We sell garden and wildlife goods, and our customers put up one box for nesting in spring and another for feeding in winter. We want a single wooden birdhouse that does both jobs.

1. Volume is 10,000 a year. Factory cost is to be €12 or less, with wall hardware and packing.
2. The owner changes it over, fills it and cleans the whole inside without tools.
3. Nesting is for great tits and house sparrows: a 32 mm entrance, its lower edge at least 125 mm above a nest floor of at least 100 x 100 mm. Woodpeckers must not widen the entrance, and nothing may close by itself on a brood.
4. Feeding: at least 1.4 litres of sunflower seed, which runs down by itself to at least two feeding places without spilling. Birds need 35 mm to stand on there. In the nesting season that foothold may project no more than 10 mm.
5. It hangs on a wall by 4 mm wood screws, or stands on a post by one. It comes off the wall without tools.
6. Hung up, it carries 70 N besides its own weight. Closed, it stays shut against a 50 N pull.
7. Mass is 1.3 kg at most without wall hardware. Everything packs in a carton 220 x 210 x 280 mm inside, the last being its height.
8. It lives outdoors all year, from -30 to 50 °C. Rain must drain out.
9. It should look like a small painted cottage from every side.

The maker is a general woodware firm with saws, routers, lathes, drilling jigs and a paint line. It buys from pressing, wire, moulding, casting, rubber and fastener suppliers.

The designer's answer:

Two jobs in one box pull against each other. A feeder wants a sloping floor and open sides; a nest wants a flat floor, closed sides and depth under the entrance. The carton caps the height at 280 mm, so I settle the stack of floors first.

**Slope, nest floor and height**

Sunflower seed stands at 20 to 30 degrees, so I slope the hopper floor at 35. One slope falling to a single side would have to start at the far wall, and with a 4 mm flat crest it would rise to 1 + 102 x tan 35 = 72 mm. A ridge falling both ways rises to only 32 mm and gives two feeding places. The nest floor has to clear the crest, so the single slope would push everything up by 41 mm, from 250 to 291 mm, and out of the carton. I take the ridge.

For nesting, a plywood plate 118 mm square goes in over the slope on two skirts 32.5 mm high. The skirts also shut the feed openings from inside, so one piece changes the floor and closes the sides. The alternative, a slope that lifts out, would need separate covers for the openings. The plate's top is 48.5 mm above the base and the entrance's lower edge is at 177 mm, which leaves 128.5 mm. The spare height is for dry weather: 2% of the 165 mm of pine between floor and entrance is 3.3 mm, and 128.5 - 3.3 leaves 125.2 mm. Walls 3 mm lower would leave only 122 mm then.

The room is 120 x 120 mm. Up to the seam under the roof, at 140.5 mm, it holds 1.85 litres less 0.19 for the slope, so 1.66 litres. The feed openings add about 0.04.

**Walls that swell**

Cost points to planed pine, cut straight and painted outside only. Walls and gables are 13 mm thick. They take about 1.2 litres of wood, or 0.6 kg; 18 mm boards would add 0.23 kg and take the 1.18 kg house past 1.3 kg.

The grain runs level in all four walls, so they grow in height together. The end walls are rebated 5 mm for the side walls, then glued and nailed. The floor's grain runs from end wall to end wall, and its tongues lie dry in grooves. It is 117 mm wide in a 120 mm room, so 2% of swelling, 2.3 mm, fits in the gaps. Those gaps and four 4.5 mm holes drain the floor. Two close brads keep it centred.

**Getting seed out and keeping it in**

Each side wall has an opening 70 x 22 mm, and the slope leaves a 25 mm passage to it. Outside, a sill holds the seed back. Its rim's outer edge is 3 mm lower than the opening's top edge and 16 mm further out, 11 degrees down, and seed never lies that flat. The opening's top flares outward at 45 degrees, which leaves the birds a 12 mm throat. A 1 mm slit under the sill lets water out.

A fixed perch would break the 10 mm limit in spring, so mine slides. It is a 6 mm acacia rod running through the side wall into the floor. An O-ring near its inner end grips a 6.8 mm bore in the floor or, drawn out, a short bore of the same size in the wall, where a narrower hole stops it. It stands out 44 mm in use and 7 mm when pushed in. The price is thin wood: the bore leaves 2.6 mm above and below it in the 12 mm floor.

**A roof that comes right off**

If one roof slope were hinged, only half of the 120 mm room would open, and a 118 mm plate couldn't come out. Hinging the whole roof needs hinges and a catch. I make the roof one unit with both gables and lift it off. The side walls rise 24 mm past the seam and locate it both ways, with their top corners cut off as lead-ins.

Two bent wire pins lock it, one through each gable into a side wall, at diagonally opposite corners. A 50 N pull on the roof's outermost corner puts about 60 N on a pin: 60 / 3.14 mm² = 19 MPa in shear. A rubber plug in each gable rubs on the pin. Drawn back 12 mm, the pin is free of the wall but stays in its gable.

The entrance is in the front gable, inside a turned acacia ring that woodpeckers can't easily widen. A plywood shutter turns on the gable's inner face, braked by an O-ring. I set its pivot to one side so that gravity pulls the disc towards open. If the brake wears out, the entrance opens and never shuts on a brood.

**Hanging clear of the wall**

The roof's trim reaches 19 mm behind the back wall, so keyhole plates on the back would need screws standing that far out of the wall. I use a cranked steel plate with a tongue, and two straps on the house slide down over it. It holds the house 25 mm off the wall, so the trim clears by 6 mm.

The load is 70 + 11.6 = 81.6 N, at 73 mm in front of the back. At the upper wall screw the bending moment is 81.6 x 96.5 = 7,870 Nmm. The section there, 20.5 x 3.04 mm, gives 249 MPa. That is over the yield of S235, so the plate is S355. The upper strap is pulled with 81.6 x 73 / 79 = 75 N, or 38 N a screw.

For a post, a 4 mm screw goes down through the floor, and a 10 mm well in the slope lets its head and the driver through.

**Making and assembling 10,000**

The cost aim favours few different pieces. One side wall serves both sides, one corner board serves all eight places, and one bargeboard, turned over, serves all four. Slope, sills, side walls and roof panels are ripped strips with straight bevels. Window frame, shutter and nest plate are routed from exterior plywood, because thin pine would split along its grain. At 20,000 straps and 10,000 wall plates a year, progressive dies are worth having. Screws, brads, O-rings, rubber cord, washer and spacer are bought, the metal ones rust resistant.

The slope is glued to the floor, the end walls go on, then the side walls. Corner boards, sills, straps and perches follow, and the nest plate is laid in. The roof is built on the bench, with gables fitted out first, then panels, ridge and trim. It is set on the house and pinned.

**Check against the brief**

- Cost: not costed, so €12 isn't shown; parts, labour, wall hardware and packing have to be priced. Pine, shared pieces, straight cuts and wire pins in place of hinges serve it.
- Changeover, filling and cleaning without tools: met. The roof has to be laid aside, and the nest plate is a loose piece to store in winter.
- Entrance 32 mm: met. Nest floor: met, 118 x 118 mm.
- Height under the entrance: met as drawn, 128.5 mm. Dry it isn't shown: 125.2 mm rests on an assumed 2% of shrinkage. To be tested on dried boxes, and the walls raised if they fall short.
- Woodpeckers: to be tested. Nothing shuts on a brood: met, by the shutter's lean.
- Seed: met, 1.66 litres and two feeding places. Flow and spilling are to be tested. Millet would fall through the drain holes.
- Foothold: met, 44 mm (35 clear between sill and knob) and 7 mm. A hard pull takes a perch right out.
- Wall and post fixing: met on a post, not met on a wall. The house lifts off its tongue, and only its weight keeps it on. A gust or a knock could drop it on someone, so a catch freed by hand must hold it down; where fingers can reach it has to be worked out. The model lacks this catch.
- 70 N: met in the wall plate by calculation, for a load centred in the house, as seed is. At the roof's front edge it would give 453 MPa, over the yield of S355; if the buyer means that too, the plate must be thicker. The straps, their screws in pine and the wall screws are to be tested; the upper wall screw is pulled with 7,870 / 33 = 238 N.
- 50 N on the roof: the pins are ample in shear. Bent across the 1.5 mm between gable and bore, they see at least 60 x 1.5 / 0.785 = 115 MPa, and more as the pine gives; that has to be worked out, and the wood around them is to be tested.
- 50 N on the shutter: not met. Only the O-ring keeps it from swinging open. At its mean radius of 4.25 mm it would have to rub with 50 x 34 / 4.25 = 400 N, far more than so small a ring can give, so a latch must be added.
- Mass: met as drawn, 1.18 kg with pine at 500 kg/m³. Pine a tenth heavier makes about 1.29 kg, so its density must be agreed with the maker. Carton: met; the house is 192 x 184 x 250 mm, and the wall plate lies beside it under the eaves.
- Weather: drains are provided; grips and paint are to be tested over the temperature range. Slanting rain can reach the feed openings, and the inside is bare pine, so a hood over them has to be worked out.
- Looks: met on a post. On a wall, the false window faces the wall.

Two more weak spots are mine. The climbing notches stop at 126 mm, so the young cross the last 51 mm below the entrance without them, over the open shutter. Shutter and gable need notches too. And on the wall the rear pin is awkward to reach, so it is easier to lift the house down first.

design.py (build123d, millimetres) builds the pieces and their assembly, and ends with product, the parts list, where each made piece names the folder of its shop programs. Its other words: bodies: what moves as one, the first standing still; joins: how the copies of a body hold; joints: a tree, each at 0 in the pose drawn; after: joints that move first; holds_by: the pair that keeps a setting, or hand, or load; stops: copies that meet at the end of a range; order: each copy with the way it comes from, and how far; show: about six seconds of the product at work; stands: false if it is held, hung or bolted down; mounted: what a wall, door or bench holds; comes_out: pulls right out; beside: lies by the product; carries: the load of its use; yearly: how many are made in a year; spec: the ratings, loads, sizes and flows of such a product.

FILE: design.py
"""Convertible nest box and seed feeder: a pine cottage with a lift-off roof. Its back faces -y."""
from math import asin, cos, degrees, radians, sin, tan

from build123d import *


# Body
SEAM = 140.5  # the gables stand on the end walls here
ROOM, WALL = 120, 13  # depth and thickness
INNER, OUTER = ROOM / 2, ROOM / 2 + WALL
FLOOR, REBATE = 12, 5
HOUSED = ROOM + 2 * REBATE
FLOOR_GAP = 1.5  # along each side wall: the floor swells into it, and water drains through it
FLOOR_WIDTH, FLOOR_PLAY = ROOM - 2 * FLOOR_GAP, 0.3
FLOOR_TONGUE, FLOOR_GROOVE = 6, 6.35  # the floor's ends lie dry in the end walls
BETWEEN = ROOM - 1  # length of what stands between the ends
GROOVE_PITCH = 14.7
WALL_GROOVES = dict(width=2.2, first=6, count=9, pitch=GROOVE_PITCH)
GABLE_GROOVES = dict(width=3.5, first=10, count=6, pitch=GROOVE_PITCH)
NOTCHES = dict(width=3, first=56, count=8, pitch=10)  # for the young to climb
SHOULDER_R, LEAD_IN = 4, 4  # the tops of the side walls guide the gables
SHOULDER = SEAM - SHOULDER_R
SIDE_BEVEL, ROOF_GAP = 7, 0.5  # top of the side walls
VENT_D, VENT_Z, VENT_PITCH = 5, 150, 16
TRIM, EASE = 5, 0.8  # thickness
CORNER_WIDTH, CORNER_HEIGHT = 19, 139

# Feeder, 1.7 litres level with the seam. Seed runs under the side walls and comes to rest behind the sills.
FEED_LENGTH, FEED_HEIGHT, FEED_R = 70, 22, 8  # three sunflower seeds high
FEED_TOP = FLOOR + FEED_HEIGHT
FLARE_R, FLARE_LAND = 12, 2  # the opening's top flares outward at 45 degrees, for the birds' heads
FLARE_Z, FLARE_LENGTH = FEED_TOP + WALL - FLARE_LAND - FLARE_R, FEED_LENGTH - 2 * FEED_R
SILL_HEIGHT, SILL_BEVEL, SILL_Z = 18, 3, FLOOR + 1  # rain drains through the slit under it
SILL_LENGTH = 2 * (OUTER - CORNER_WIDTH) - 1
SLOPE_WIDTH, SLOPE_ANGLE, SLOPE_CREST, SLOPE_TOE = 92, 35, 4, 1
POLE_HOLE, POLE_WELL = 4.5, 10  # for a 4 mm pole screw and its head
DRAIN_D, DRAIN_PITCH = POLE_HOLE, (99, 96)
PERCH_D, PERCH_LENGTH, PERCH_CHAMFER, PERCH_Z = 6, 60, 0.8, 6
KNOB_D, KNOB_THICK = 10, 3.5
GRIP_BORE, GRIP_CORD = 4, 1.5  # an O-ring on each perch's inner end grips the floor or, drawn out, the wall
GRIP_SEAT, GRIP_WIDTH, GRIP_AT = 4.2, 2.15, 5  # its groove
PERCH_BORE, PERCH_HOLE, PERCH_STEP = 6.8, 6.4, 2.5  # the bore runs on into the wall, where the O-ring stops at the step
PERCH_FUNNEL = 7.6  # each mouth leads the O-ring in
PERCH_END = 20  # inner end when pushed in for nesting
PERCH_PULL = INNER + PERCH_STEP - GRIP_CORD / 2 - PERCH_END - GRIP_AT

# Nest plate, on two skirts that shut the feed openings
PLY = 4
PLATE, PLATE_R, PLATE_LIFT, LIFT_PEG_PITCH = ROOM - 2, 4, 158, 80
SKIRT_HEIGHT, SKIRT_THICK = 32.5, 6
PLATE_Z = FLOOR + SKIRT_HEIGHT

# Roof
PITCH, RIDGE = 45, 231  # RIDGE is the underside's apex
GABLE_WIDTH, GABLE_HEIGHT, GABLE_TIP = 149, RIDGE - SEAM, 1
ROOF, ROOF_LENGTH, ROOF_RUN = 10, 174, 122  # thickness and length
ROOF_SCREW_RUNS = (45, 92)  # down the slope
BARGE_WIDTH, BARGE_RUN, BARGE_DROP, BARGE_R = 14, 123, 0.5, 1.5
CHIMNEY, CHIMNEY_X, CHIMNEY_TOP, CHIMNEY_R = 26, 36.5, 236, 1.5  # halfway along the roof
CHIMNEY_FOOT = RIDGE + ROOF / cos(radians(PITCH)) - CHIMNEY_X * tan(radians(PITCH))
ROOF_LIFT = 100  # far enough to reach in

# Locks: a pin through each gable into a side wall. Drawn back, it stays in the gable.
LOCK_X, LOCK_Z = 68, 148  # on the left; the front one, diagonally opposite
LOCK_D, LOCK_HOLE, LOCK_LEAN, LOCK_DIP = 2, 3, 15, 8  # the pin dips into the house, angle
LOCK_SHANK, LOCK_CHAMFER, LOCK_PULL = 24, 0.5, 12
LOCK_GUIDE, LOCK_HOLE_DEPTH = 2.2, 3  # in the gable
LOCK_BORE, LOCK_FUNNEL, LOCK_DEPTH = 3, 5, 10  # in the side wall
PLUG_D, PLUG_LENGTH, PLUG_BESIDE = 5, 7, 2.3  # a rubber plug in the gable rubs on the pin
PLUG_HOLE, PLUG_DEPTH = 4.6, 10  # pressed home, the plug grows longer and stays clear of the seam
EYE_R, EYE_NECK, EYE_SWEEP = 2.5, 60, 280

# Window
WINDOW, WINDOW_UP, HEAD_WIDTH, HEAD_HEIGHT = 49, 36.5, 56, 7.5
LIGHT, BAR, BAR_LENGTH, BAR_PROUD = 14.5, 4.5, 42, 0.4
LIGHT_R = 0.8  # the cutter's radius
PANE, PANE_THICK, PANE_R, PANE_PLAY = 36, 0.5, 2, 0.25

# Entrance, 32 mm for great tits and sparrows
ENTRANCE_D, ENTRANCE_UP = 32, 52.5  # its lower edge is 128.5 above the nest plate, for dry pine shrinks
RING_D, RING_THICK, RING_CHAMFER, SPIGOT_D, SPIGOT_DEPTH, SPIGOT_PLAY = 50, 6, 1, 40, 3, 0.1
SHUTTER_R, SHUTTER_HUB, SHUTTER_ARM, SHUTTER_THICK, SHUTTER_HOLE = 19, 8, 34, 6, 6.3
SHUTTER_LEAN, SHUTTER_SWING = 15, 70  # off plumb when shut, and on from there
FLANK = degrees(asin((SHUTTER_R - SHUTTER_HUB) / SHUTTER_ARM))
STOP_D, STOP_LENGTH, STOP_HOLE, STOP_DEPTH, STOP_ALONG, STOP_ANGLE = 6, 13, 6.1, 7, 22, -35
SPACER_D, SPACER, BRAKE_CORD = 6, 8, 2.5  # the shutter turns on a spacer, which sets an O-ring's squeeze at 20%
WASHER_D, WASHER_HOLE, WASHER = 12, 4.3, 1  # ISO 7093 M4

# Straps
STRAP_LENGTH, STRAP_WIDTH, STRAP_THICK = 37, 10, 1.21
STRAP_HEIGHTS, STRAP_SCREW_PITCH, STRAP_HOLE = (34, 79), 27, 3.6
ARCH_TOP, ARCH_R, ARCH_ANGLE, ARCH_RAMP, EAR_R = 4, 5, 60, 2, 1.5
ARCH_RISE = (ARCH_R + EAR_R + STRAP_THICK) * (1 - cos(radians(ARCH_ANGLE))) + ARCH_RAMP * sin(radians(ARCH_ANGLE))

# Wall plate: both straps slide over its tongue, and the house's back leans on its apron
TONGUE_WIDTH, TONGUE_LENGTH, TONGUE_TIP, TONGUE_TAPER = 11.5, 66, 4, 10
APRON_WIDTH, APRON_R, APRON_LENGTH = 25, 1.5, STRAP_HEIGHTS[0] - STRAP_WIDTH / 2
STAND_OFF, CRANK_R, STEEL = 25, 6, 3.04  # 11 gauge; keeps the bargeboards 6 off the wall
FOOT_LENGTH, FOOT_CHAMFER, FOOT_HOLE, FOOT_HOLES = 50, 3, 4.5, (8, 33)  # for 4 mm wall screws, from its end
CRANK = APRON_LENGTH + CRANK_R + STEEL / 2
LAID_ASIDE = (-10, 110)

# Fasteners: diameter and length
STRAP_SCREW, STRAP_PILOT, STRAP_PILOT_DEPTH = (2.5, 10), 1.7, 9.5
ROOF_SCREW, ROOF_PILOT_DEPTH = (3, 25), 16
SHUTTER_SCREW, SHUTTER_PILOT_DEPTH = (2.9, 19), 10.5
PILOT, CLEARANCE = 2, 3.2
BRAD_D, BRAD_HEAD, BRAD_PROUD, SHORT_BRAD, LONG_BRAD = 1.2, 1.6, 0.1, 12, 25  # lengths
CORNER_BRAD_IN, CORNER_BRAD_HEIGHTS = 6.5, (18, 68, 118)
SIDE_BRAD_IN = 4  # on the corner boards of the sides
BARGE_BRAD_RUNS, WINDOW_BRAD_PITCH = (2, 53.5, 105), (31, 41)
WALL_BRAD_HEIGHTS, SILL_BRAD_PITCH, SKIRT_BRAD_PITCH = (28, 58, 102), 82, 80
FLOOR_BRAD_PITCH = 20  # two close brads keep the floor in the middle
CHIMNEY_BRAD_RUN, CHIMNEY_BRAD_PITCH, RIDGE_BRAD_PITCH = 35, 12, 50

# Height to which the side walls rise, under the roof
LOCK_WALL_TOP = RIDGE - OUTER * tan(radians(PITCH)) + SIDE_BEVEL - ROOF_GAP

# The shutter's pivot and its stops, on the front gable: shut, then open
SHUTTER_AT = Vector(0, ENTRANCE_UP) - Vector(0, SHUTTER_ARM).rotate(Axis.Z, -SHUTTER_LEAN)
OPEN_CENTRE = SHUTTER_AT + Vector(0, SHUTTER_ARM).rotate(Axis.Z, -SHUTTER_LEAN - SHUTTER_SWING)
STOPS = [SHUTTER_AT + Vector(-SHUTTER_HUB - STOP_D / 2, STOP_ALONG).rotate(Axis.Z, FLANK - SHUTTER_LEAN),
         OPEN_CENTRE + Vector(SHUTTER_R + STOP_D / 2, 0).rotate(Axis.Z, STOP_ANGLE)]

# The roof screws' pilot holes, square to a gable's two slopes
ROOF_PILOTS = [
    Plane((s * run * cos(radians(PITCH)), GABLE_HEIGHT - run * sin(radians(PITCH)), WALL / 2),
          z_dir=(s * sin(radians(PITCH)), cos(radians(PITCH)), 0))
    for s in (-1, 1) for run in ROOF_SCREW_RUNS]

# Mouths of the holes for the lock pins and their plugs, and for the perches
LOCK_MOUTH = Plane((-LOCK_X, LOCK_Z - SEAM, WALL), z_dir=(0, sin(radians(LOCK_DIP)), cos(radians(LOCK_DIP))))
LOCK_SEAT = Plane((BETWEEN / 2, LOCK_Z - (OUTER - BETWEEN / 2) * tan(radians(LOCK_DIP)), LOCK_X - INNER),
                  x_dir=(0, 0, -1), z_dir=(cos(radians(LOCK_DIP)), sin(radians(LOCK_DIP)), 0))
PLUG_SEAT = Plane((PLUG_BESIDE - LOCK_X, 0, WALL / 2), z_dir=(0, -1, 0))
PERCH_SEATS = [Plane((s * FLOOR_WIDTH / 2, 0, PERCH_Z), z_dir=(s, 0, 0)) for s in (-1, 1)]

# Sections (y, z) of the ripped strips, whose grain runs along x
SLOPE_HEIGHT = SLOPE_TOE + (SLOPE_WIDTH - SLOPE_CREST) / 2 * tan(radians(SLOPE_ANGLE))
SLOPE_SECTION = [(-SLOPE_WIDTH / 2, 0), (SLOPE_WIDTH / 2, 0), (SLOPE_WIDTH / 2, SLOPE_TOE),
                 (SLOPE_CREST / 2, SLOPE_HEIGHT), (-SLOPE_CREST / 2, SLOPE_HEIGHT), (-SLOPE_WIDTH / 2, SLOPE_TOE)]
SIDE_SECTION = [(0, 0), (LOCK_WALL_TOP, 0), (LOCK_WALL_TOP, WALL - SIDE_BEVEL), (LOCK_WALL_TOP - SIDE_BEVEL, WALL), (0, WALL)]
SILL_SECTION = [(0, 0), (SILL_HEIGHT - SILL_BEVEL, 0), (SILL_HEIGHT, SILL_BEVEL), (SILL_HEIGHT, TRIM), (0, TRIM)]
ROOF_SECTION = [(0, 0), (ROOF_RUN, 0), (ROOF_RUN, ROOF), (-ROOF * tan(radians(PITCH)), ROOF)]

BASE = (Align.CENTER, Align.MIN, Align.MIN)
UPWARD = (Align.CENTER, Align.CENTER, Align.MIN)
DOWNWARD = (Align.CENTER, Align.CENTER, Align.MAX)


def strip(section, length):
    with BuildPart() as part:
        with BuildSketch(Plane.YZ):
            Polygon(*section, align=None)
        extrude(amount=length / 2, both=True)
    return part.part


def grooves(z, width, first, count, pitch):
    """What a 90 degree cutter takes out of the face at z."""
    with BuildPart() as part:
        with BuildSketch(Plane.YZ):
            with Locations([(first + i * pitch, z) for i in range(count)]):
                RegularPolygon(width / 2, 4)
        extrude(amount=GABLE_WIDTH, both=True)
    return part.part


# Walls and gables lie outside up: x along the grain, y up the house, the inner face at z = 0.
def end_wall():
    with BuildPart() as part:
        Box(2 * OUTER, SEAM, WALL, align=BASE)
        with BuildSketch():  # rebates for the side walls and a groove for the floor
            with GridLocations(ROOM + WALL, 0, 2, 1):
                Rectangle(WALL, SEAM, align=BASE[:2])
            with Locations((0, FLOOR - FLOOR_TONGUE)):
                Rectangle(ROOM, FLOOR_GROOVE, align=BASE[:2])
        extrude(amount=REBATE, mode=Mode.SUBTRACT)
        add(grooves(WALL, **WALL_GROOVES), mode=Mode.SUBTRACT)
    return part.part


def make_rear_wall():
    with BuildPart() as part:
        add(end_wall())
        with Locations([(0, y, WALL) for y in STRAP_HEIGHTS]), GridLocations(STRAP_SCREW_PITCH, 0, 2, 1):
            Hole(STRAP_PILOT / 2, STRAP_PILOT_DEPTH)
    return part.part


def make_front_wall():
    with BuildPart() as part:
        add(end_wall())
        add(grooves(0, **NOTCHES), mode=Mode.SUBTRACT)
    return part.part


def make_lock_wall():  # both side walls
    with BuildPart() as part:
        add(strip(SIDE_SECTION, HOUSED))
        with BuildSketch():
            with Locations((0, SHOULDER)), GridLocations(BETWEEN + ROOM, 0, 2, 1):  # the top stands between the gables
                RectangleRounded(ROOM, ROOM, SHOULDER_R, align=BASE[:2])
            with Locations((0, LOCK_WALL_TOP)), GridLocations(BETWEEN, 0, 2, 1):
                RegularPolygon(LEAD_IN, 4)
            with Locations((0, FLOOR)):
                RectangleRounded(FEED_LENGTH, FEED_HEIGHT, FEED_R, align=BASE[:2])
            with Locations((0, VENT_Z)), GridLocations(VENT_PITCH, 0, 3, 1):
                Circle(VENT_D / 2)
        extrude(amount=WALL, mode=Mode.SUBTRACT)
        with Locations((0, PERCH_Z, WALL)):
            CounterSinkHole(PERCH_HOLE / 2, PERCH_FUNNEL / 2, counter_sink_angle=90)
        with Locations(Plane((0, PERCH_Z, 0), z_dir=(0, 0, -1))):
            CounterSinkHole(PERCH_BORE / 2, PERCH_FUNNEL / 2, PERCH_STEP, counter_sink_angle=90)
        with BuildSketch(Plane.XY.offset(WALL)):
            with Locations((0, FLARE_Z)):
                SlotCenterToCenter(FLARE_LENGTH, 2 * FLARE_R)
        extrude(amount=FLARE_LAND - WALL, taper=45, mode=Mode.SUBTRACT)
        add(grooves(WALL, **WALL_GROOVES), mode=Mode.SUBTRACT)
        with Locations(LOCK_SEAT):
            CounterSinkHole(LOCK_BORE / 2, LOCK_FUNNEL / 2, LOCK_DEPTH, counter_sink_angle=90)
    return part.part


def make_floor():
    with BuildPart() as part:
        Box(FLOOR_WIDTH, ROOM - 2 * FLOOR_PLAY, FLOOR, align=UPWARD)
        with Locations((0, 0, FLOOR)):
            Box(FLOOR_WIDTH, HOUSED - 2 * FLOOR_PLAY, FLOOR_TONGUE, align=DOWNWARD)
            Hole(POLE_HOLE / 2)
            with GridLocations(*DRAIN_PITCH, 2, 2):
                Hole(DRAIN_D / 2)
        with Locations(PERCH_SEATS):
            CounterSinkHole(PERCH_BORE / 2, PERCH_FUNNEL / 2, FLOOR_WIDTH / 2 - PERCH_END, counter_sink_angle=90)
    return part.part


def make_seed_slope():
    with BuildPart() as part:
        add(strip(SLOPE_SECTION, BETWEEN))
        Hole(POLE_WELL / 2)
    return part.part


def make_sill():  # its rim is only 11 degrees down from the opening's top, and seed stands at 20 or more
    return strip(SILL_SECTION, SILL_LENGTH)


def make_nest_plate():
    with BuildPart() as part:
        with BuildSketch():
            RectangleRounded(PLATE, PLATE, PLATE_R)
            with GridLocations(0, LIFT_PEG_PITCH, 1, 2):
                Circle(STOP_HOLE / 2, mode=Mode.SUBTRACT)
        extrude(amount=PLY)
    return part.part


def make_skirt():
    with BuildPart() as part:
        Box(PLATE - 2 * PLATE_R, SKIRT_HEIGHT, SKIRT_THICK, align=BASE)
    return part.part


def make_perch():
    with BuildPart() as part:
        Cylinder(PERCH_D / 2, PERCH_LENGTH, align=UPWARD)
        with Locations((0, 0, PERCH_LENGTH)):
            Cylinder(KNOB_D / 2, KNOB_THICK, align=DOWNWARD)
        ends = part.edges().filter_by(GeomType.CIRCLE).sort_by(Axis.Z)
        chamfer([ends[0], ends[-1]], PERCH_CHAMFER)
        with BuildSketch(Plane.XY.offset(GRIP_AT)):
            Circle(PERCH_D / 2)
            Circle(GRIP_SEAT / 2, mode=Mode.SUBTRACT)
        extrude(amount=GRIP_WIDTH / 2, both=True, mode=Mode.SUBTRACT)
    return part.part


def make_corner_board():
    with BuildPart() as part:
        Box(CORNER_WIDTH, CORNER_HEIGHT, TRIM, align=BASE)
        fillet(part.edges().filter_by(Axis.Y), EASE)
    return part.part


def make_rear_gable():
    eave = GABLE_HEIGHT - GABLE_WIDTH / 2 * tan(radians(PITCH))
    tip = GABLE_HEIGHT - GABLE_TIP * tan(radians(PITCH))
    with BuildPart() as part:
        with BuildSketch():
            Polygon((0, 0), (GABLE_WIDTH / 2, 0), (GABLE_WIDTH / 2, eave), (GABLE_TIP, tip), (0, tip), align=None)
            mirror(about=Plane.YZ)
        extrude(amount=WALL)
        add(grooves(WALL, **GABLE_GROOVES), mode=Mode.SUBTRACT)
        with Locations(ROOF_PILOTS):
            Hole(PILOT / 2, ROOF_PILOT_DEPTH)
        with Locations(LOCK_MOUTH):
            CounterBoreHole(LOCK_GUIDE / 2, LOCK_HOLE / 2, LOCK_HOLE_DEPTH)
        with Locations(PLUG_SEAT):
            Hole(PLUG_HOLE / 2, PLUG_DEPTH)
    return part.part


def make_front_gable():
    with BuildPart() as part:
        add(make_rear_gable())
        with Locations((0, ENTRANCE_UP, WALL)):
            CounterBoreHole(ENTRANCE_D / 2, SPIGOT_D / 2, SPIGOT_DEPTH)
        with Locations(SHUTTER_AT):
            Hole(PILOT / 2, SHUTTER_PILOT_DEPTH)
        with Locations(STOPS):
            Hole(STOP_HOLE / 2, STOP_DEPTH)
    return part.part


def make_roof_panel():
    with BuildPart() as part:
        add(strip(ROOF_SECTION, ROOF_LENGTH))
        with Locations([(0, run, ROOF) for run in ROOF_SCREW_RUNS]), GridLocations(ROOM + WALL, 0, 2, 1):
            CounterSinkHole(CLEARANCE / 2, ROOF_SCREW[0], counter_sink_angle=90)
    return part.part


def make_bargeboard():
    """x runs down the slope from the ridge. Turned over, it serves the other hand."""
    low, high, lean = -BARGE_DROP, BARGE_WIDTH - BARGE_DROP, -tan(radians(PITCH))
    with BuildPart() as part:
        with BuildSketch(Plane.YZ):
            with Locations(((low + high) / 2, 0)):
                RectangleRounded(BARGE_WIDTH, TRIM, EASE)
        extrude(amount=BARGE_RUN, both=True)
        with BuildSketch() as outline:
            Polygon((low * lean, low), (BARGE_RUN, low), (BARGE_RUN, high), (high * lean, high), align=None)
            fillet(outline.vertices().group_by(Axis.X)[-1], BARGE_R)
        extrude(amount=TRIM, both=True, mode=Mode.INTERSECT)
    return part.part


def make_chimney():
    with BuildPart() as part:
        with BuildSketch(Plane.XY.offset(CHIMNEY_TOP - CHIMNEY_FOOT)):
            RectangleRounded(CHIMNEY, CHIMNEY, CHIMNEY_R)
        extrude(amount=-2 * CHIMNEY)
        fillet(part.edges().group_by(Axis.Z)[-1], CHIMNEY_R)
        split(bisect_by=Plane.XY.rotated((0, -PITCH, 0)))
    return part.part


def make_window_frame():
    with BuildPart() as part:
        with BuildSketch():
            Rectangle(WINDOW, WINDOW)
            with Locations((0, (WINDOW - HEAD_HEIGHT) / 2)):
                Rectangle(HEAD_WIDTH, HEAD_HEIGHT)
            fillet(vertices().group_by(Axis.Y)[1].sort_by(Axis.X)[1:3], LIGHT_R)  # under the head
        extrude(amount=PLY - BAR_PROUD)
        with BuildSketch():  # the cross stands a little proud
            SlotOverall(BAR_LENGTH, BAR)
            SlotOverall(BAR_LENGTH, BAR, rotation=90)
        extrude(amount=PLY)
        with BuildSketch():
            with GridLocations(LIGHT + BAR, LIGHT + BAR, 2, 2):
                RectangleRounded(LIGHT, LIGHT, LIGHT_R)
        extrude(amount=PLY, mode=Mode.SUBTRACT)
        with BuildSketch():  # recess for the pane
            RectangleRounded(PANE + 2 * PANE_PLAY, PANE + 2 * PANE_PLAY, PANE_R)
        extrude(amount=PANE_THICK, mode=Mode.SUBTRACT)
    return part.part


def make_window_pane():
    with BuildPart() as part:
        with BuildSketch():
            RectangleRounded(PANE, PANE, PANE_R)
        extrude(amount=PANE_THICK)
    return part.part


def make_entrance_ring():
    with BuildPart() as part:
        Cylinder(RING_D / 2, RING_THICK, align=UPWARD)
        Cylinder((SPIGOT_D - SPIGOT_PLAY) / 2, SPIGOT_DEPTH, align=DOWNWARD)
        Hole(ENTRANCE_D / 2)
        chamfer(part.edges().group_by(Axis.Z)[-1], RING_CHAMFER)
    return part.part


def make_shutter():
    with BuildPart() as part:
        with BuildSketch():
            with BuildLine():
                disc = CenterArc((0, SHUTTER_ARM), SHUTTER_R, -FLANK, 180 + 2 * FLANK)
                hub = CenterArc((0, 0), SHUTTER_HUB, 180 + FLANK, 180 - 2 * FLANK)
                Line(disc @ 1, hub @ 0)
                Line(hub @ 1, disc @ 0)
            make_face()
        extrude(amount=SHUTTER_THICK)
        Hole(SHUTTER_HOLE / 2)
    return part.part


def make_stop_peg():  # also what the nest plate is lifted by
    with BuildPart() as part:
        Cylinder(STOP_D / 2, STOP_LENGTH, align=UPWARD)
    return part.part

def make_strap():
    with BuildPart() as part:
        with BuildSketch(Plane.XZ):
            with BuildLine():  # the middle of the sheet, from the crown to one ear
                z = ARCH_RISE + STRAP_THICK / 2
                top = Line((0, z), (ARCH_TOP / 2, z))
                arch = JernArc(top @ 1, top % 1, ARCH_R + STRAP_THICK / 2, -ARCH_ANGLE)
                ramp = PolarLine(arch @ 1, ARCH_RAMP, -ARCH_ANGLE)
                root = JernArc(ramp @ 1, ramp % 1, EAR_R + STRAP_THICK / 2, ARCH_ANGLE)
                Line(root @ 1, (STRAP_LENGTH / 2, STRAP_THICK / 2))
            trace(line_width=STRAP_THICK)
            mirror(about=Plane.YZ)
        extrude(amount=STRAP_WIDTH / 2, both=True)
        with Locations((0, 0, STRAP_THICK)), GridLocations(STRAP_SCREW_PITCH, 0, 2, 1):
            CounterSinkHole(STRAP_HOLE / 2, STRAP_SCREW[0], counter_sink_angle=90)
    return part.part

def make_wall_plate():
    """The tongue rises along y from its shoulder; the house lies against z = 0."""
    end, near, far = -CRANK - FOOT_LENGTH, STEEL / 2, STAND_OFF - STEEL / 2
    with BuildPart() as part:
        with BuildSketch(Plane.YZ):
            with BuildLine():
                FilletPolyline((TONGUE_LENGTH, near), (-CRANK, near), (-CRANK, far), (end, far), radius=CRANK_R + STEEL / 2)
            trace(line_width=STEEL)
        extrude(amount=APRON_WIDTH, both=True)
        with BuildSketch() as outline:
            Polygon((0, end), (APRON_WIDTH / 2 - FOOT_CHAMFER, end), (APRON_WIDTH / 2, end + FOOT_CHAMFER), (APRON_WIDTH / 2, 0),
                    (TONGUE_WIDTH / 2, 0), (TONGUE_WIDTH / 2, TONGUE_LENGTH - TONGUE_TAPER), (TONGUE_TIP / 2, TONGUE_LENGTH),
                    (0, TONGUE_LENGTH), align=None)
            mirror(about=Plane.YZ)
            fillet(outline.vertices().filter_by_position(Axis.Y, 0, 0), APRON_R)
            with Locations([(0, end + y) for y in FOOT_HOLES]):
                Circle(FOOT_HOLE / 2, mode=Mode.SUBTRACT)
        extrude(amount=STAND_OFF, mode=Mode.INTERSECT)
    return part.part


def make_lock_pin():
    with BuildPart() as part:
        with BuildLine(Plane.XZ):
            shank = Line((0, 0), (0, LOCK_SHANK))
            neck = JernArc(shank @ 1, shank % 1, EYE_R, -EYE_NECK)
            JernArc(neck @ 1, neck % 1, EYE_R, EYE_SWEEP)
        with BuildSketch():
            Circle(LOCK_D / 2)
        sweep()
        chamfer(part.edges().sort_by(Axis.Z)[0], LOCK_CHAMFER)
    return part.part


# Bought parts
def cross_recess(top, d):
    with BuildPart() as part:
        with BuildSketch(Plane.XY.offset(top)):
            Rectangle(1.3 * d, 0.3 * d)
            Rectangle(0.3 * d, 1.3 * d)
        extrude(amount=-d / 2)
        with Locations((0, 0, top)):
            Cone(0.2 * d, 0.65 * d, d / 2, align=DOWNWARD, mode=Mode.INTERSECT)
    return part.part


def turned(*profile):
    with BuildPart() as part:
        with BuildSketch(Plane.XZ):
            Polygon((0, profile[0][1]), *profile, (0, profile[-1][1]), align=None)
        revolve(axis=Axis.Z)
    return part.part


def make_wood_screw(d, length):
    with BuildPart() as part:
        add(turned((d, 0), (d / 2, -d / 2), (d / 2, 1.2 * d - length), (0.1, -length)))
        add(cross_recess(0, d), mode=Mode.SUBTRACT)
    return part.part


def make_pan_screw(d, length):
    head = 2.4
    with BuildPart() as part:
        add(turned((1.8, head), (2.75, 1.4), (2.75, 0), (d / 2, 0), (d / 2, 0.8 * d - length), (0.3, -length)))
        add(cross_recess(head, d), mode=Mode.SUBTRACT)
    return part.part


def make_brad(length):  # driven just under the surface, where it makes its own hole; drawn a little proud
    return turned((BRAD_HEAD / 2, BRAD_PROUD), (BRAD_HEAD / 2, -0.7), (BRAD_D / 2, -1), (BRAD_D / 2, 2 - length), (0.1, -length))


def make_o_ring(bore, cord):  # drawn unsqueezed
    with BuildPart() as part:
        Torus((bore + cord) / 2, cord / 2)
    return part.part


def make_rubber_plug():  # drawn unsqueezed
    with BuildPart() as part:
        Cylinder(PLUG_D / 2, PLUG_LENGTH, align=DOWNWARD)
    return part.part


def make_sleeve(d, hole, length):
    with BuildPart() as part:
        Cylinder(d / 2, length, align=UPWARD)
        Hole(hole / 2)
    return part.part


if __name__ == "__main__":
    # Each wall's inner face, and the underside of each slope
    rear, right, front, left = (Rot(Z=a) * Location((0, -INNER, 0), (90, 0, 0)) for a in (0, 90, 180, 270))
    rear_gable, front_gable = rear * Pos(Y=SEAM), front * Pos(Y=SEAM)
    right_slope = Pos(Z=RIDGE) * Rot(Y=PITCH) * Rot(Z=-90)
    left_slope = Rot(Z=180) * right_slope
    sides, slopes, over = (left, right), (left_slope, right_slope), Rot(Y=180)

    on_end, on_side = (OUTER + TRIM, CORNER_BRAD_IN), (OUTER, SIDE_BRAD_IN)
    corners = [(wall * Pos(s * (reach - CORNER_WIDTH / 2), 0, WALL), s * (inset - CORNER_WIDTH / 2))
               for wall, (reach, inset) in ((rear, on_end), (front, on_end), (left, on_side), (right, on_side)) for s in (-1, 1)]
    barges = [(slope * Location(Plane.YZ.offset(s * (ROOF_LENGTH + TRIM) / 2)), over if s < 0 else Pos())
              for slope, s in ((left_slope, -1), (right_slope, 1), (left_slope, 1), (right_slope, -1))]
    window = rear_gable * Pos(0, WINDOW_UP, WALL)
    shutter_axis = front_gable * Pos(SHUTTER_AT) * over
    straps = [rear * Pos(0, z, WALL) for z in STRAP_HEIGHTS]

    lock_wall, corner_board, bargeboard, roof_panel = make_lock_wall(), make_corner_board(), make_bargeboard(), make_roof_panel()
    sill, skirt, perch, strap, stop_peg = make_sill(), make_skirt(), make_perch(), make_strap(), make_stop_peg()
    lock_pin, plug, o_ring = make_lock_pin(), make_rubber_plug(), make_o_ring(GRIP_BORE, GRIP_CORD)
    short_brad, long_brad = make_brad(SHORT_BRAD), make_brad(LONG_BRAD)
    strap_screw, roof_screw = make_wood_screw(*STRAP_SCREW), make_wood_screw(*ROOF_SCREW)

    assembly = Compound(children=[
        Pos() * make_floor(),  # Floor-1
        Pos(Z=FLOOR) * Rot(Z=90) * make_seed_slope(),  # Seed slope-1
        rear * make_rear_wall(),  # Rear wall-1
        front * make_front_wall(),  # Front wall-1
        *[wall * lock_wall for wall in sides],  # Lock wall
        *[wall * Pos(0, SILL_Z, WALL) * sill for wall in sides],  # Sill
        Pos(Z=PLATE_Z) * make_nest_plate(),  # Nest plate-1
        *[wall * Pos(0, FLOOR, PLATE / 2 - SKIRT_THICK - INNER) * skirt for wall in sides],  # Skirt
        *[Pos(0, s * LIFT_PEG_PITCH / 2, PLATE_Z) * stop_peg for s in (-1, 1)],  # Lift peg
        *[wall * Pos(0, PERCH_Z, PERCH_END - INNER) * perch for wall in sides],  # Perch
        *[wall * Pos(0, PERCH_Z, PERCH_END + GRIP_AT - INNER) * o_ring for wall in sides],  # Perch grip
        *[place * corner_board for place, _ in corners],  # Corner board
        *[place * strap for place in straps],  # Strap
        *[place * Pos(s * STRAP_SCREW_PITCH / 2, 0, STRAP_THICK) * strap_screw for place in straps for s in (-1, 1)],  # Strap screw
        Pos(*LAID_ASIDE, APRON_WIDTH / 2) * Rot(Z=90) * Rot(Y=90) * make_wall_plate(),  # Wall plate-1
        *[wall * LOCK_SEAT.location * Pos(Z=-LOCK_DEPTH) * Rot(Z=LOCK_LEAN) * lock_pin for wall in sides],  # Lock pin
        *[gable * PLUG_SEAT.location * Pos(Z=PLUG_LENGTH - PLUG_DEPTH) * plug for gable in (rear_gable, front_gable)],  # Lock grip
        rear_gable * make_rear_gable(),  # Rear gable-1
        front_gable * make_front_gable(),  # Front gable-1
        *[slope * roof_panel for slope in slopes],  # Roof panel
        *[slope * Pos(s * (ROOM + WALL) / 2, run, ROOF) * roof_screw for slope in slopes for s in (-1, 1) for run in ROOF_SCREW_RUNS],  # Roof screw
        *[place * bargeboard for place, _ in barges],  # Bargeboard
        Pos(-CHIMNEY_X, 0, CHIMNEY_FOOT) * make_chimney(),  # Chimney-1
        window * make_window_frame(),  # Window frame-1
        window * make_window_pane(),  # Window pane-1
        front_gable * Pos(0, ENTRANCE_UP, WALL) * make_entrance_ring(),  # Entrance ring-1
        shutter_axis * Rot(Z=SHUTTER_LEAN + SHUTTER_SWING) * make_shutter(),  # Shutter-1
        shutter_axis * make_sleeve(SPACER_D, CLEARANCE, SPACER),  # Spacer-1
        shutter_axis * Pos(Z=(SHUTTER_THICK + SPACER) / 2) * make_o_ring(SPACER_D, BRAKE_CORD),  # Shutter grip-1
        shutter_axis * Pos(Z=SPACER) * make_sleeve(WASHER_D, WASHER_HOLE, WASHER),  # Washer-1
        shutter_axis * Pos(Z=SPACER + WASHER) * make_pan_screw(*SHUTTER_SCREW),  # Shutter screw-1
        *[front_gable * Pos(at.X, at.Y, STOP_DEPTH - STOP_LENGTH) * stop_peg for at in STOPS],  # Stop peg
        *[wall * Pos(s * (ROOM + WALL) / 2, z, WALL - BRAD_PROUD) * long_brad for wall in (rear, front) for s in (-1, 1) for z in WALL_BRAD_HEIGHTS],  # Wall brad
        *[front * Pos(s * FLOOR_BRAD_PITCH / 2, FLOOR - FLOOR_TONGUE / 2, WALL) * long_brad for s in (-1, 1)],  # Floor brad
        *[wall * Pos(s * SILL_BRAD_PITCH / 2, SILL_Z + SILL_HEIGHT / 3, WALL + TRIM) * short_brad for wall in sides for s in (-1, 1)],  # Sill brad
        *[Pos(Z=PLATE_Z + PLY) * at * short_brad for at in GridLocations(PLATE - SKIRT_THICK, SKIRT_BRAD_PITCH, 2, 2)],  # Skirt brad
        *[place * Pos(x, z, TRIM) * short_brad for place, x in corners for z in CORNER_BRAD_HEIGHTS],  # Corner brad
        *[place * Pos(run, BARGE_WIDTH / 2 - BARGE_DROP) * turn * Pos(Z=TRIM / 2) * long_brad for place, turn in barges for run in BARGE_BRAD_RUNS],  # Barge brad
        *[window * at * Pos(Z=PLY - BAR_PROUD) * short_brad for at in GridLocations(*WINDOW_BRAD_PITCH, 2, 2)],  # Window brad
        *[left_slope * Pos(s * CHIMNEY_BRAD_PITCH / 2, CHIMNEY_BRAD_RUN) * over * long_brad for s in (-1, 1)],  # Chimney brad
        *[right_slope * Pos(i * RIDGE_BRAD_PITCH, -ROOF / 2, ROOF) * long_brad for i in (-1, 0, 1)],  # Ridge brad
    ])


def copies(piece, first, last):
    return [f"{piece}-{i}" for i in range(first, last + 1)]


def put(names, way, travel=30):
    return {"put": names, "from": way, "travel": travel}


def nailed(boards, brad, ways):
    """Each board in turn, and its three brads."""
    return [step for i, (board, way) in enumerate(zip(boards, ways))
            for step in (put([board], way), put(copies(brad, 3 * i + 1, 3 * i + 3), way))]


def made(material, finish, *names):
    return {n: {"folder": n.lower().replace(" ", "_"), "material": material, "finish": finish} for n in names}


def bought(size, *names, finish="stainless steel"):
    return {n: {"bought": size, "material": "stainless steel 304", "finish": finish} for n in names}


UP, DOWN, LEFT, RIGHT, REAR, FRONT = [0, 0, 1], [0, 0, -1], [-1, 0, 0], [1, 0, 0], [0, -1, 0], [0, 1, 0]
OFF_LEFT, OFF_RIGHT = ([s * sin(radians(PITCH)), 0, cos(radians(PITCH))] for s in (-1, 1))
OUT_REAR, OUT_FRONT = ([0, s * cos(radians(LOCK_DIP)), sin(radians(LOCK_DIP))] for s in (-1, 1))
UNLOCKED = {"lock": LOCK_PULL, "front lock": LOCK_PULL}

product = {
    "name": "Wooden nest box and bird feeder",
    "yearly": 10000,
    "pieces": {
        **made("pine", "#f2bd62 paint", "Rear wall", "Front wall", "Lock wall", "Rear gable", "Front gable"),
        **made("pine", "white paint", "Corner board", "Bargeboard", "Chimney", "Sill"),
        **made("pine", "#8f6035 paint", "Roof panel"),
        **made("pine", "pine", "Floor", "Seed slope", "Skirt"),
        **made("plywood", "plywood", "Nest plate", "Shutter"),  # all plywood is exterior grade
        **made("plywood", "white paint", "Window frame"),
        **made("PVC", "#38383a plastic", "Window pane"),
        **made("acacia", "acacia", "Entrance ring", "Perch", "Stop peg"),
        "Lift peg": {"folder": "stop_peg", "material": "acacia", "finish": "acacia"},
        **made("galvanised steel DX51D", "black paint", "Strap"),
        **made("structural steel S355", "black paint", "Wall plate"),
        **made("stainless steel 304", "stainless steel", "Lock pin"),
        "Perch grip": {"bought": "ORING 4x1.5", "material": "rubber EPDM", "finish": "black rubber"},
        "Shutter grip": {"bought": "ORING 6x2.5", "material": "rubber EPDM", "finish": "black rubber"},
        "Lock grip": {"bought": "rubber cord 5 x 7", "material": "rubber EPDM", "finish": "black rubber"},
        **bought("WOOD 2.5x10", "Strap screw", finish="blackened steel"),
        **bought("WOOD 3x25", "Roof screw"),
        **bought("TAPPING 2.9x19", "Shutter screw"),
        **bought("large washer 4.3 x 12 x 1", "Washer"),
        **bought("plain spacer 6 x 3.2 x 8", "Spacer"),
        **bought("brad nail 1.2 x 25", "Wall brad", "Floor brad", "Barge brad", "Chimney brad", "Ridge brad"),
        **bought("brad nail 1.2 x 12", "Corner brad", "Window brad", "Sill brad", "Skirt brad"),
    },
    "bodies": {
        "house": ["Floor-1"],
        "roof": ["Rear gable-1", "Front gable-1", "Chimney-1", "Window frame-1", "Window pane-1", "Entrance ring-1",
                 "Spacer-1", "Shutter grip-1", "Washer-1", "Shutter screw-1", *copies("Roof panel", 1, 2), *copies("Roof screw", 1, 8),
                 *copies("Bargeboard", 1, 4), *copies("Stop peg", 1, 2), *copies("Lock grip", 1, 2), *copies("Barge brad", 1, 12),
                 *copies("Window brad", 1, 4), *copies("Chimney brad", 1, 2), *copies("Ridge brad", 1, 3)],
        "lock": ["Lock pin-1"],
        "front lock": ["Lock pin-2"],
        "shutter": ["Shutter-1"],
        "plate": ["Nest plate-1", *copies("Skirt", 1, 2), *copies("Lift peg", 1, 2), *copies("Skirt brad", 1, 4)],
        "left perch": ["Perch-1", "Perch grip-1"],
        "right perch": ["Perch-2", "Perch grip-2"],
    },
    "joins": [  # the glue is waterproof; brads alone hold the corner boards, bargeboards and window frame
        *[[side, end, "glue"] for side in copies("Lock wall", 1, 2) for end in ("Rear wall-1", "Front wall-1")],
        *[[panel, end, "glue"] for panel in copies("Roof panel", 1, 2) for end in ("Rear gable-1", "Front gable-1")],
        ["Roof panel-1", "Roof panel-2", "glue"],
        ["Seed slope-1", "Floor-1", "glue"],
        ["Sill-1", "Lock wall-1", "glue"],
        ["Sill-2", "Lock wall-2", "glue"],
        *[[piece, "Nest plate-1", "glue"] for piece in copies("Skirt", 1, 2) + copies("Lift peg", 1, 2)],
        ["Chimney-1", "Roof panel-1", "glue"],
        ["Window pane-1", "Window frame-1", "glue"],
        ["Entrance ring-1", "Front gable-1", "glue"],
        *[[peg, "Front gable-1", "glue"] for peg in copies("Stop peg", 1, 2)],
        ["Lock grip-1", "Rear gable-1", "press"],
        ["Lock grip-2", "Front gable-1", "press"],
    ],
    "joints": [
        {"name": "roof", "type": "slide", "on": "house", "moves": "roof", "at": [0, 0, SEAM], "axis": UP,
         "range": [0, ROOF_LIFT], "after": UNLOCKED, "comes_out": True, "holds_by": "hand"},
        {"name": "lock", "type": "slide", "on": "roof", "moves": "lock", "at": [-LOCK_X, -OUTER, LOCK_Z], "axis": OUT_REAR,
         "range": [0, LOCK_SHANK], "comes_out": True, "holds_by": ["Lock pin-1", "Lock grip-1"]},
        {"name": "front lock", "type": "slide", "on": "roof", "moves": "front lock", "at": [LOCK_X, OUTER, LOCK_Z], "axis": OUT_FRONT,
         "range": [0, LOCK_SHANK], "comes_out": True, "holds_by": ["Lock pin-2", "Lock grip-2"]},
        {"name": "shutter", "type": "hinge", "on": "roof", "moves": "shutter", "at": [-SHUTTER_AT.X, INNER, SEAM + SHUTTER_AT.Y], "axis": FRONT,
         "range": [0, SHUTTER_SWING], "holds_by": ["Shutter-1", "Shutter grip-1"]},
        {"name": "plate", "type": "slide", "on": "house", "moves": "plate", "at": [0, 0, PLATE_Z], "axis": UP,
         "range": [0, PLATE_LIFT], "after": {**UNLOCKED, "roof": ROOF_LIFT}, "comes_out": True, "holds_by": "hand"},
        # A firm pull squeezes a perch's O-ring past its stop, and the perch comes out
        *[{"name": name, "type": "slide", "on": "house", "moves": name, "at": [way[0] * INNER, 0, PERCH_Z], "axis": way,
           "range": [0, PERCH_LENGTH], "comes_out": True, "holds_by": [grip, "Floor-1"]}
          for name, way, grip in (("left perch", LEFT, "Perch grip-1"), ("right perch", RIGHT, "Perch grip-2"))],
    ],
    "stops": [
        {"joint": "roof", "at": 0, "between": ["Rear gable-1", "Rear wall-1"]},
        {"joint": "lock", "at": 0, "between": ["Lock pin-1", "Lock wall-1"]},
        {"joint": "front lock", "at": 0, "between": ["Lock pin-2", "Lock wall-2"]},
        {"joint": "shutter", "at": 0, "between": ["Shutter-1", "Stop peg-2"]},
        {"joint": "shutter", "at": SHUTTER_SWING, "between": ["Shutter-1", "Stop peg-1"]},
        {"joint": "plate", "at": 0, "between": ["Skirt-1", "Floor-1"]},
        {"joint": "left perch", "at": 0, "between": ["Perch-1", "Floor-1"]},
        {"joint": "right perch", "at": 0, "between": ["Perch-2", "Floor-1"]},
    ],
    "order": [
        {"put": ["Floor-1"]},
        put(["Seed slope-1"], UP),
        put(["Rear wall-1"], REAR), put(["Front wall-1"], FRONT),
        put(["Lock wall-1"], LEFT), put(["Lock wall-2"], RIGHT),
        put(copies("Wall brad", 1, 6), REAR), put(copies("Wall brad", 7, 12) + copies("Floor brad", 1, 2), FRONT),
        *nailed(copies("Corner board", 1, 8), "Corner brad", (REAR, REAR, FRONT, FRONT, LEFT, LEFT, RIGHT, RIGHT)),
        put(["Sill-1"], LEFT), put(copies("Sill brad", 1, 2), LEFT),
        put(["Sill-2"], RIGHT), put(copies("Sill brad", 3, 4), RIGHT),
        put(copies("Strap", 1, 2), REAR), put(copies("Strap screw", 1, 4), REAR),
        {"group": "left perch", "steps": [{"put": ["Perch-1"]}, put(["Perch grip-1"], RIGHT)]},
        put(["@left perch"], LEFT, PERCH_LENGTH),
        {"group": "right perch", "steps": [{"put": ["Perch-2"]}, put(["Perch grip-2"], LEFT)]},
        put(["@right perch"], RIGHT, PERCH_LENGTH),
        {"group": "nest floor", "steps": [
            {"put": ["Nest plate-1"]}, put(copies("Skirt", 1, 2), DOWN), put(copies("Skirt brad", 1, 4) + copies("Lift peg", 1, 2), UP)]},
        put(["@nest floor"], UP, PLATE_LIFT),
        {"group": "window end", "steps": [
            {"put": ["Rear gable-1"]}, put(["Lock grip-1"], DOWN),
            put(["Window pane-1"], REAR), put(["Window frame-1"], REAR), put(copies("Window brad", 1, 4), REAR)]},
        {"group": "entrance end", "steps": [
            {"put": ["Front gable-1"]}, put(["Lock grip-2"], DOWN), put(["Entrance ring-1"], FRONT), put(copies("Stop peg", 1, 2), REAR),
            *[put([name], REAR) for name in ("Spacer-1", "Shutter-1", "Shutter grip-1", "Washer-1", "Shutter screw-1")]]},
        {"group": "roof", "steps": [
            {"put": ["Roof panel-1"]}, put(["Chimney-1"], OFF_LEFT), put(copies("Chimney brad", 1, 2), [-v for v in OFF_LEFT]),
            put(["@window end"], DOWN), put(["@entrance end"], DOWN), put(copies("Roof screw", 1, 4), OFF_LEFT),
            put(["Roof panel-2"], OFF_RIGHT), put(copies("Roof screw", 5, 8) + copies("Ridge brad", 1, 3), OFF_RIGHT),
            *nailed(copies("Bargeboard", 1, 4), "Barge brad", (REAR, REAR, FRONT, FRONT))]},
        put(["@roof"], UP),
        put(["Lock pin-1"], OUT_REAR), put(["Lock pin-2"], OUT_FRONT),
        put(["Wall plate-1"], UP),
    ],
    "show": [
        {"move": UNLOCKED, "seconds": 0.6},
        {"move": {"roof": ROOF_LIFT}, "seconds": 1.1},
        {"move": {"plate": PLATE_LIFT}, "seconds": 1},
        {"move": {"shutter": SHUTTER_SWING, "left perch": PERCH_PULL, "right perch": PERCH_PULL}, "seconds": 1},
        {"move": {"plate": 0, "shutter": 0, "left perch": 0, "right perch": 0}, "seconds": 1},
        {"move": {"roof": 0}, "seconds": 1},
        {"move": {"lock": 0, "front lock": 0}, "seconds": 0.6},
    ],
    "stands": False,  # hung in use; for filling it stands on its base
    "mounted": copies("Strap", 1, 2),  # in use they hang on the wall plate's tongue; its screws are chosen for the wall
    "beside": ["Wall plate-1"],
    "carries": [{"on": ["Floor-1"], "newtons": 70}],
    "spec": {"size": [192, 184, 250], "grams": 1180, "use": "outdoor", "celsius": [-30, 50],
             "loads": [{"joint": "roof", "newtons": 50}, {"joint": "shutter", "newtons": 50}]},
}
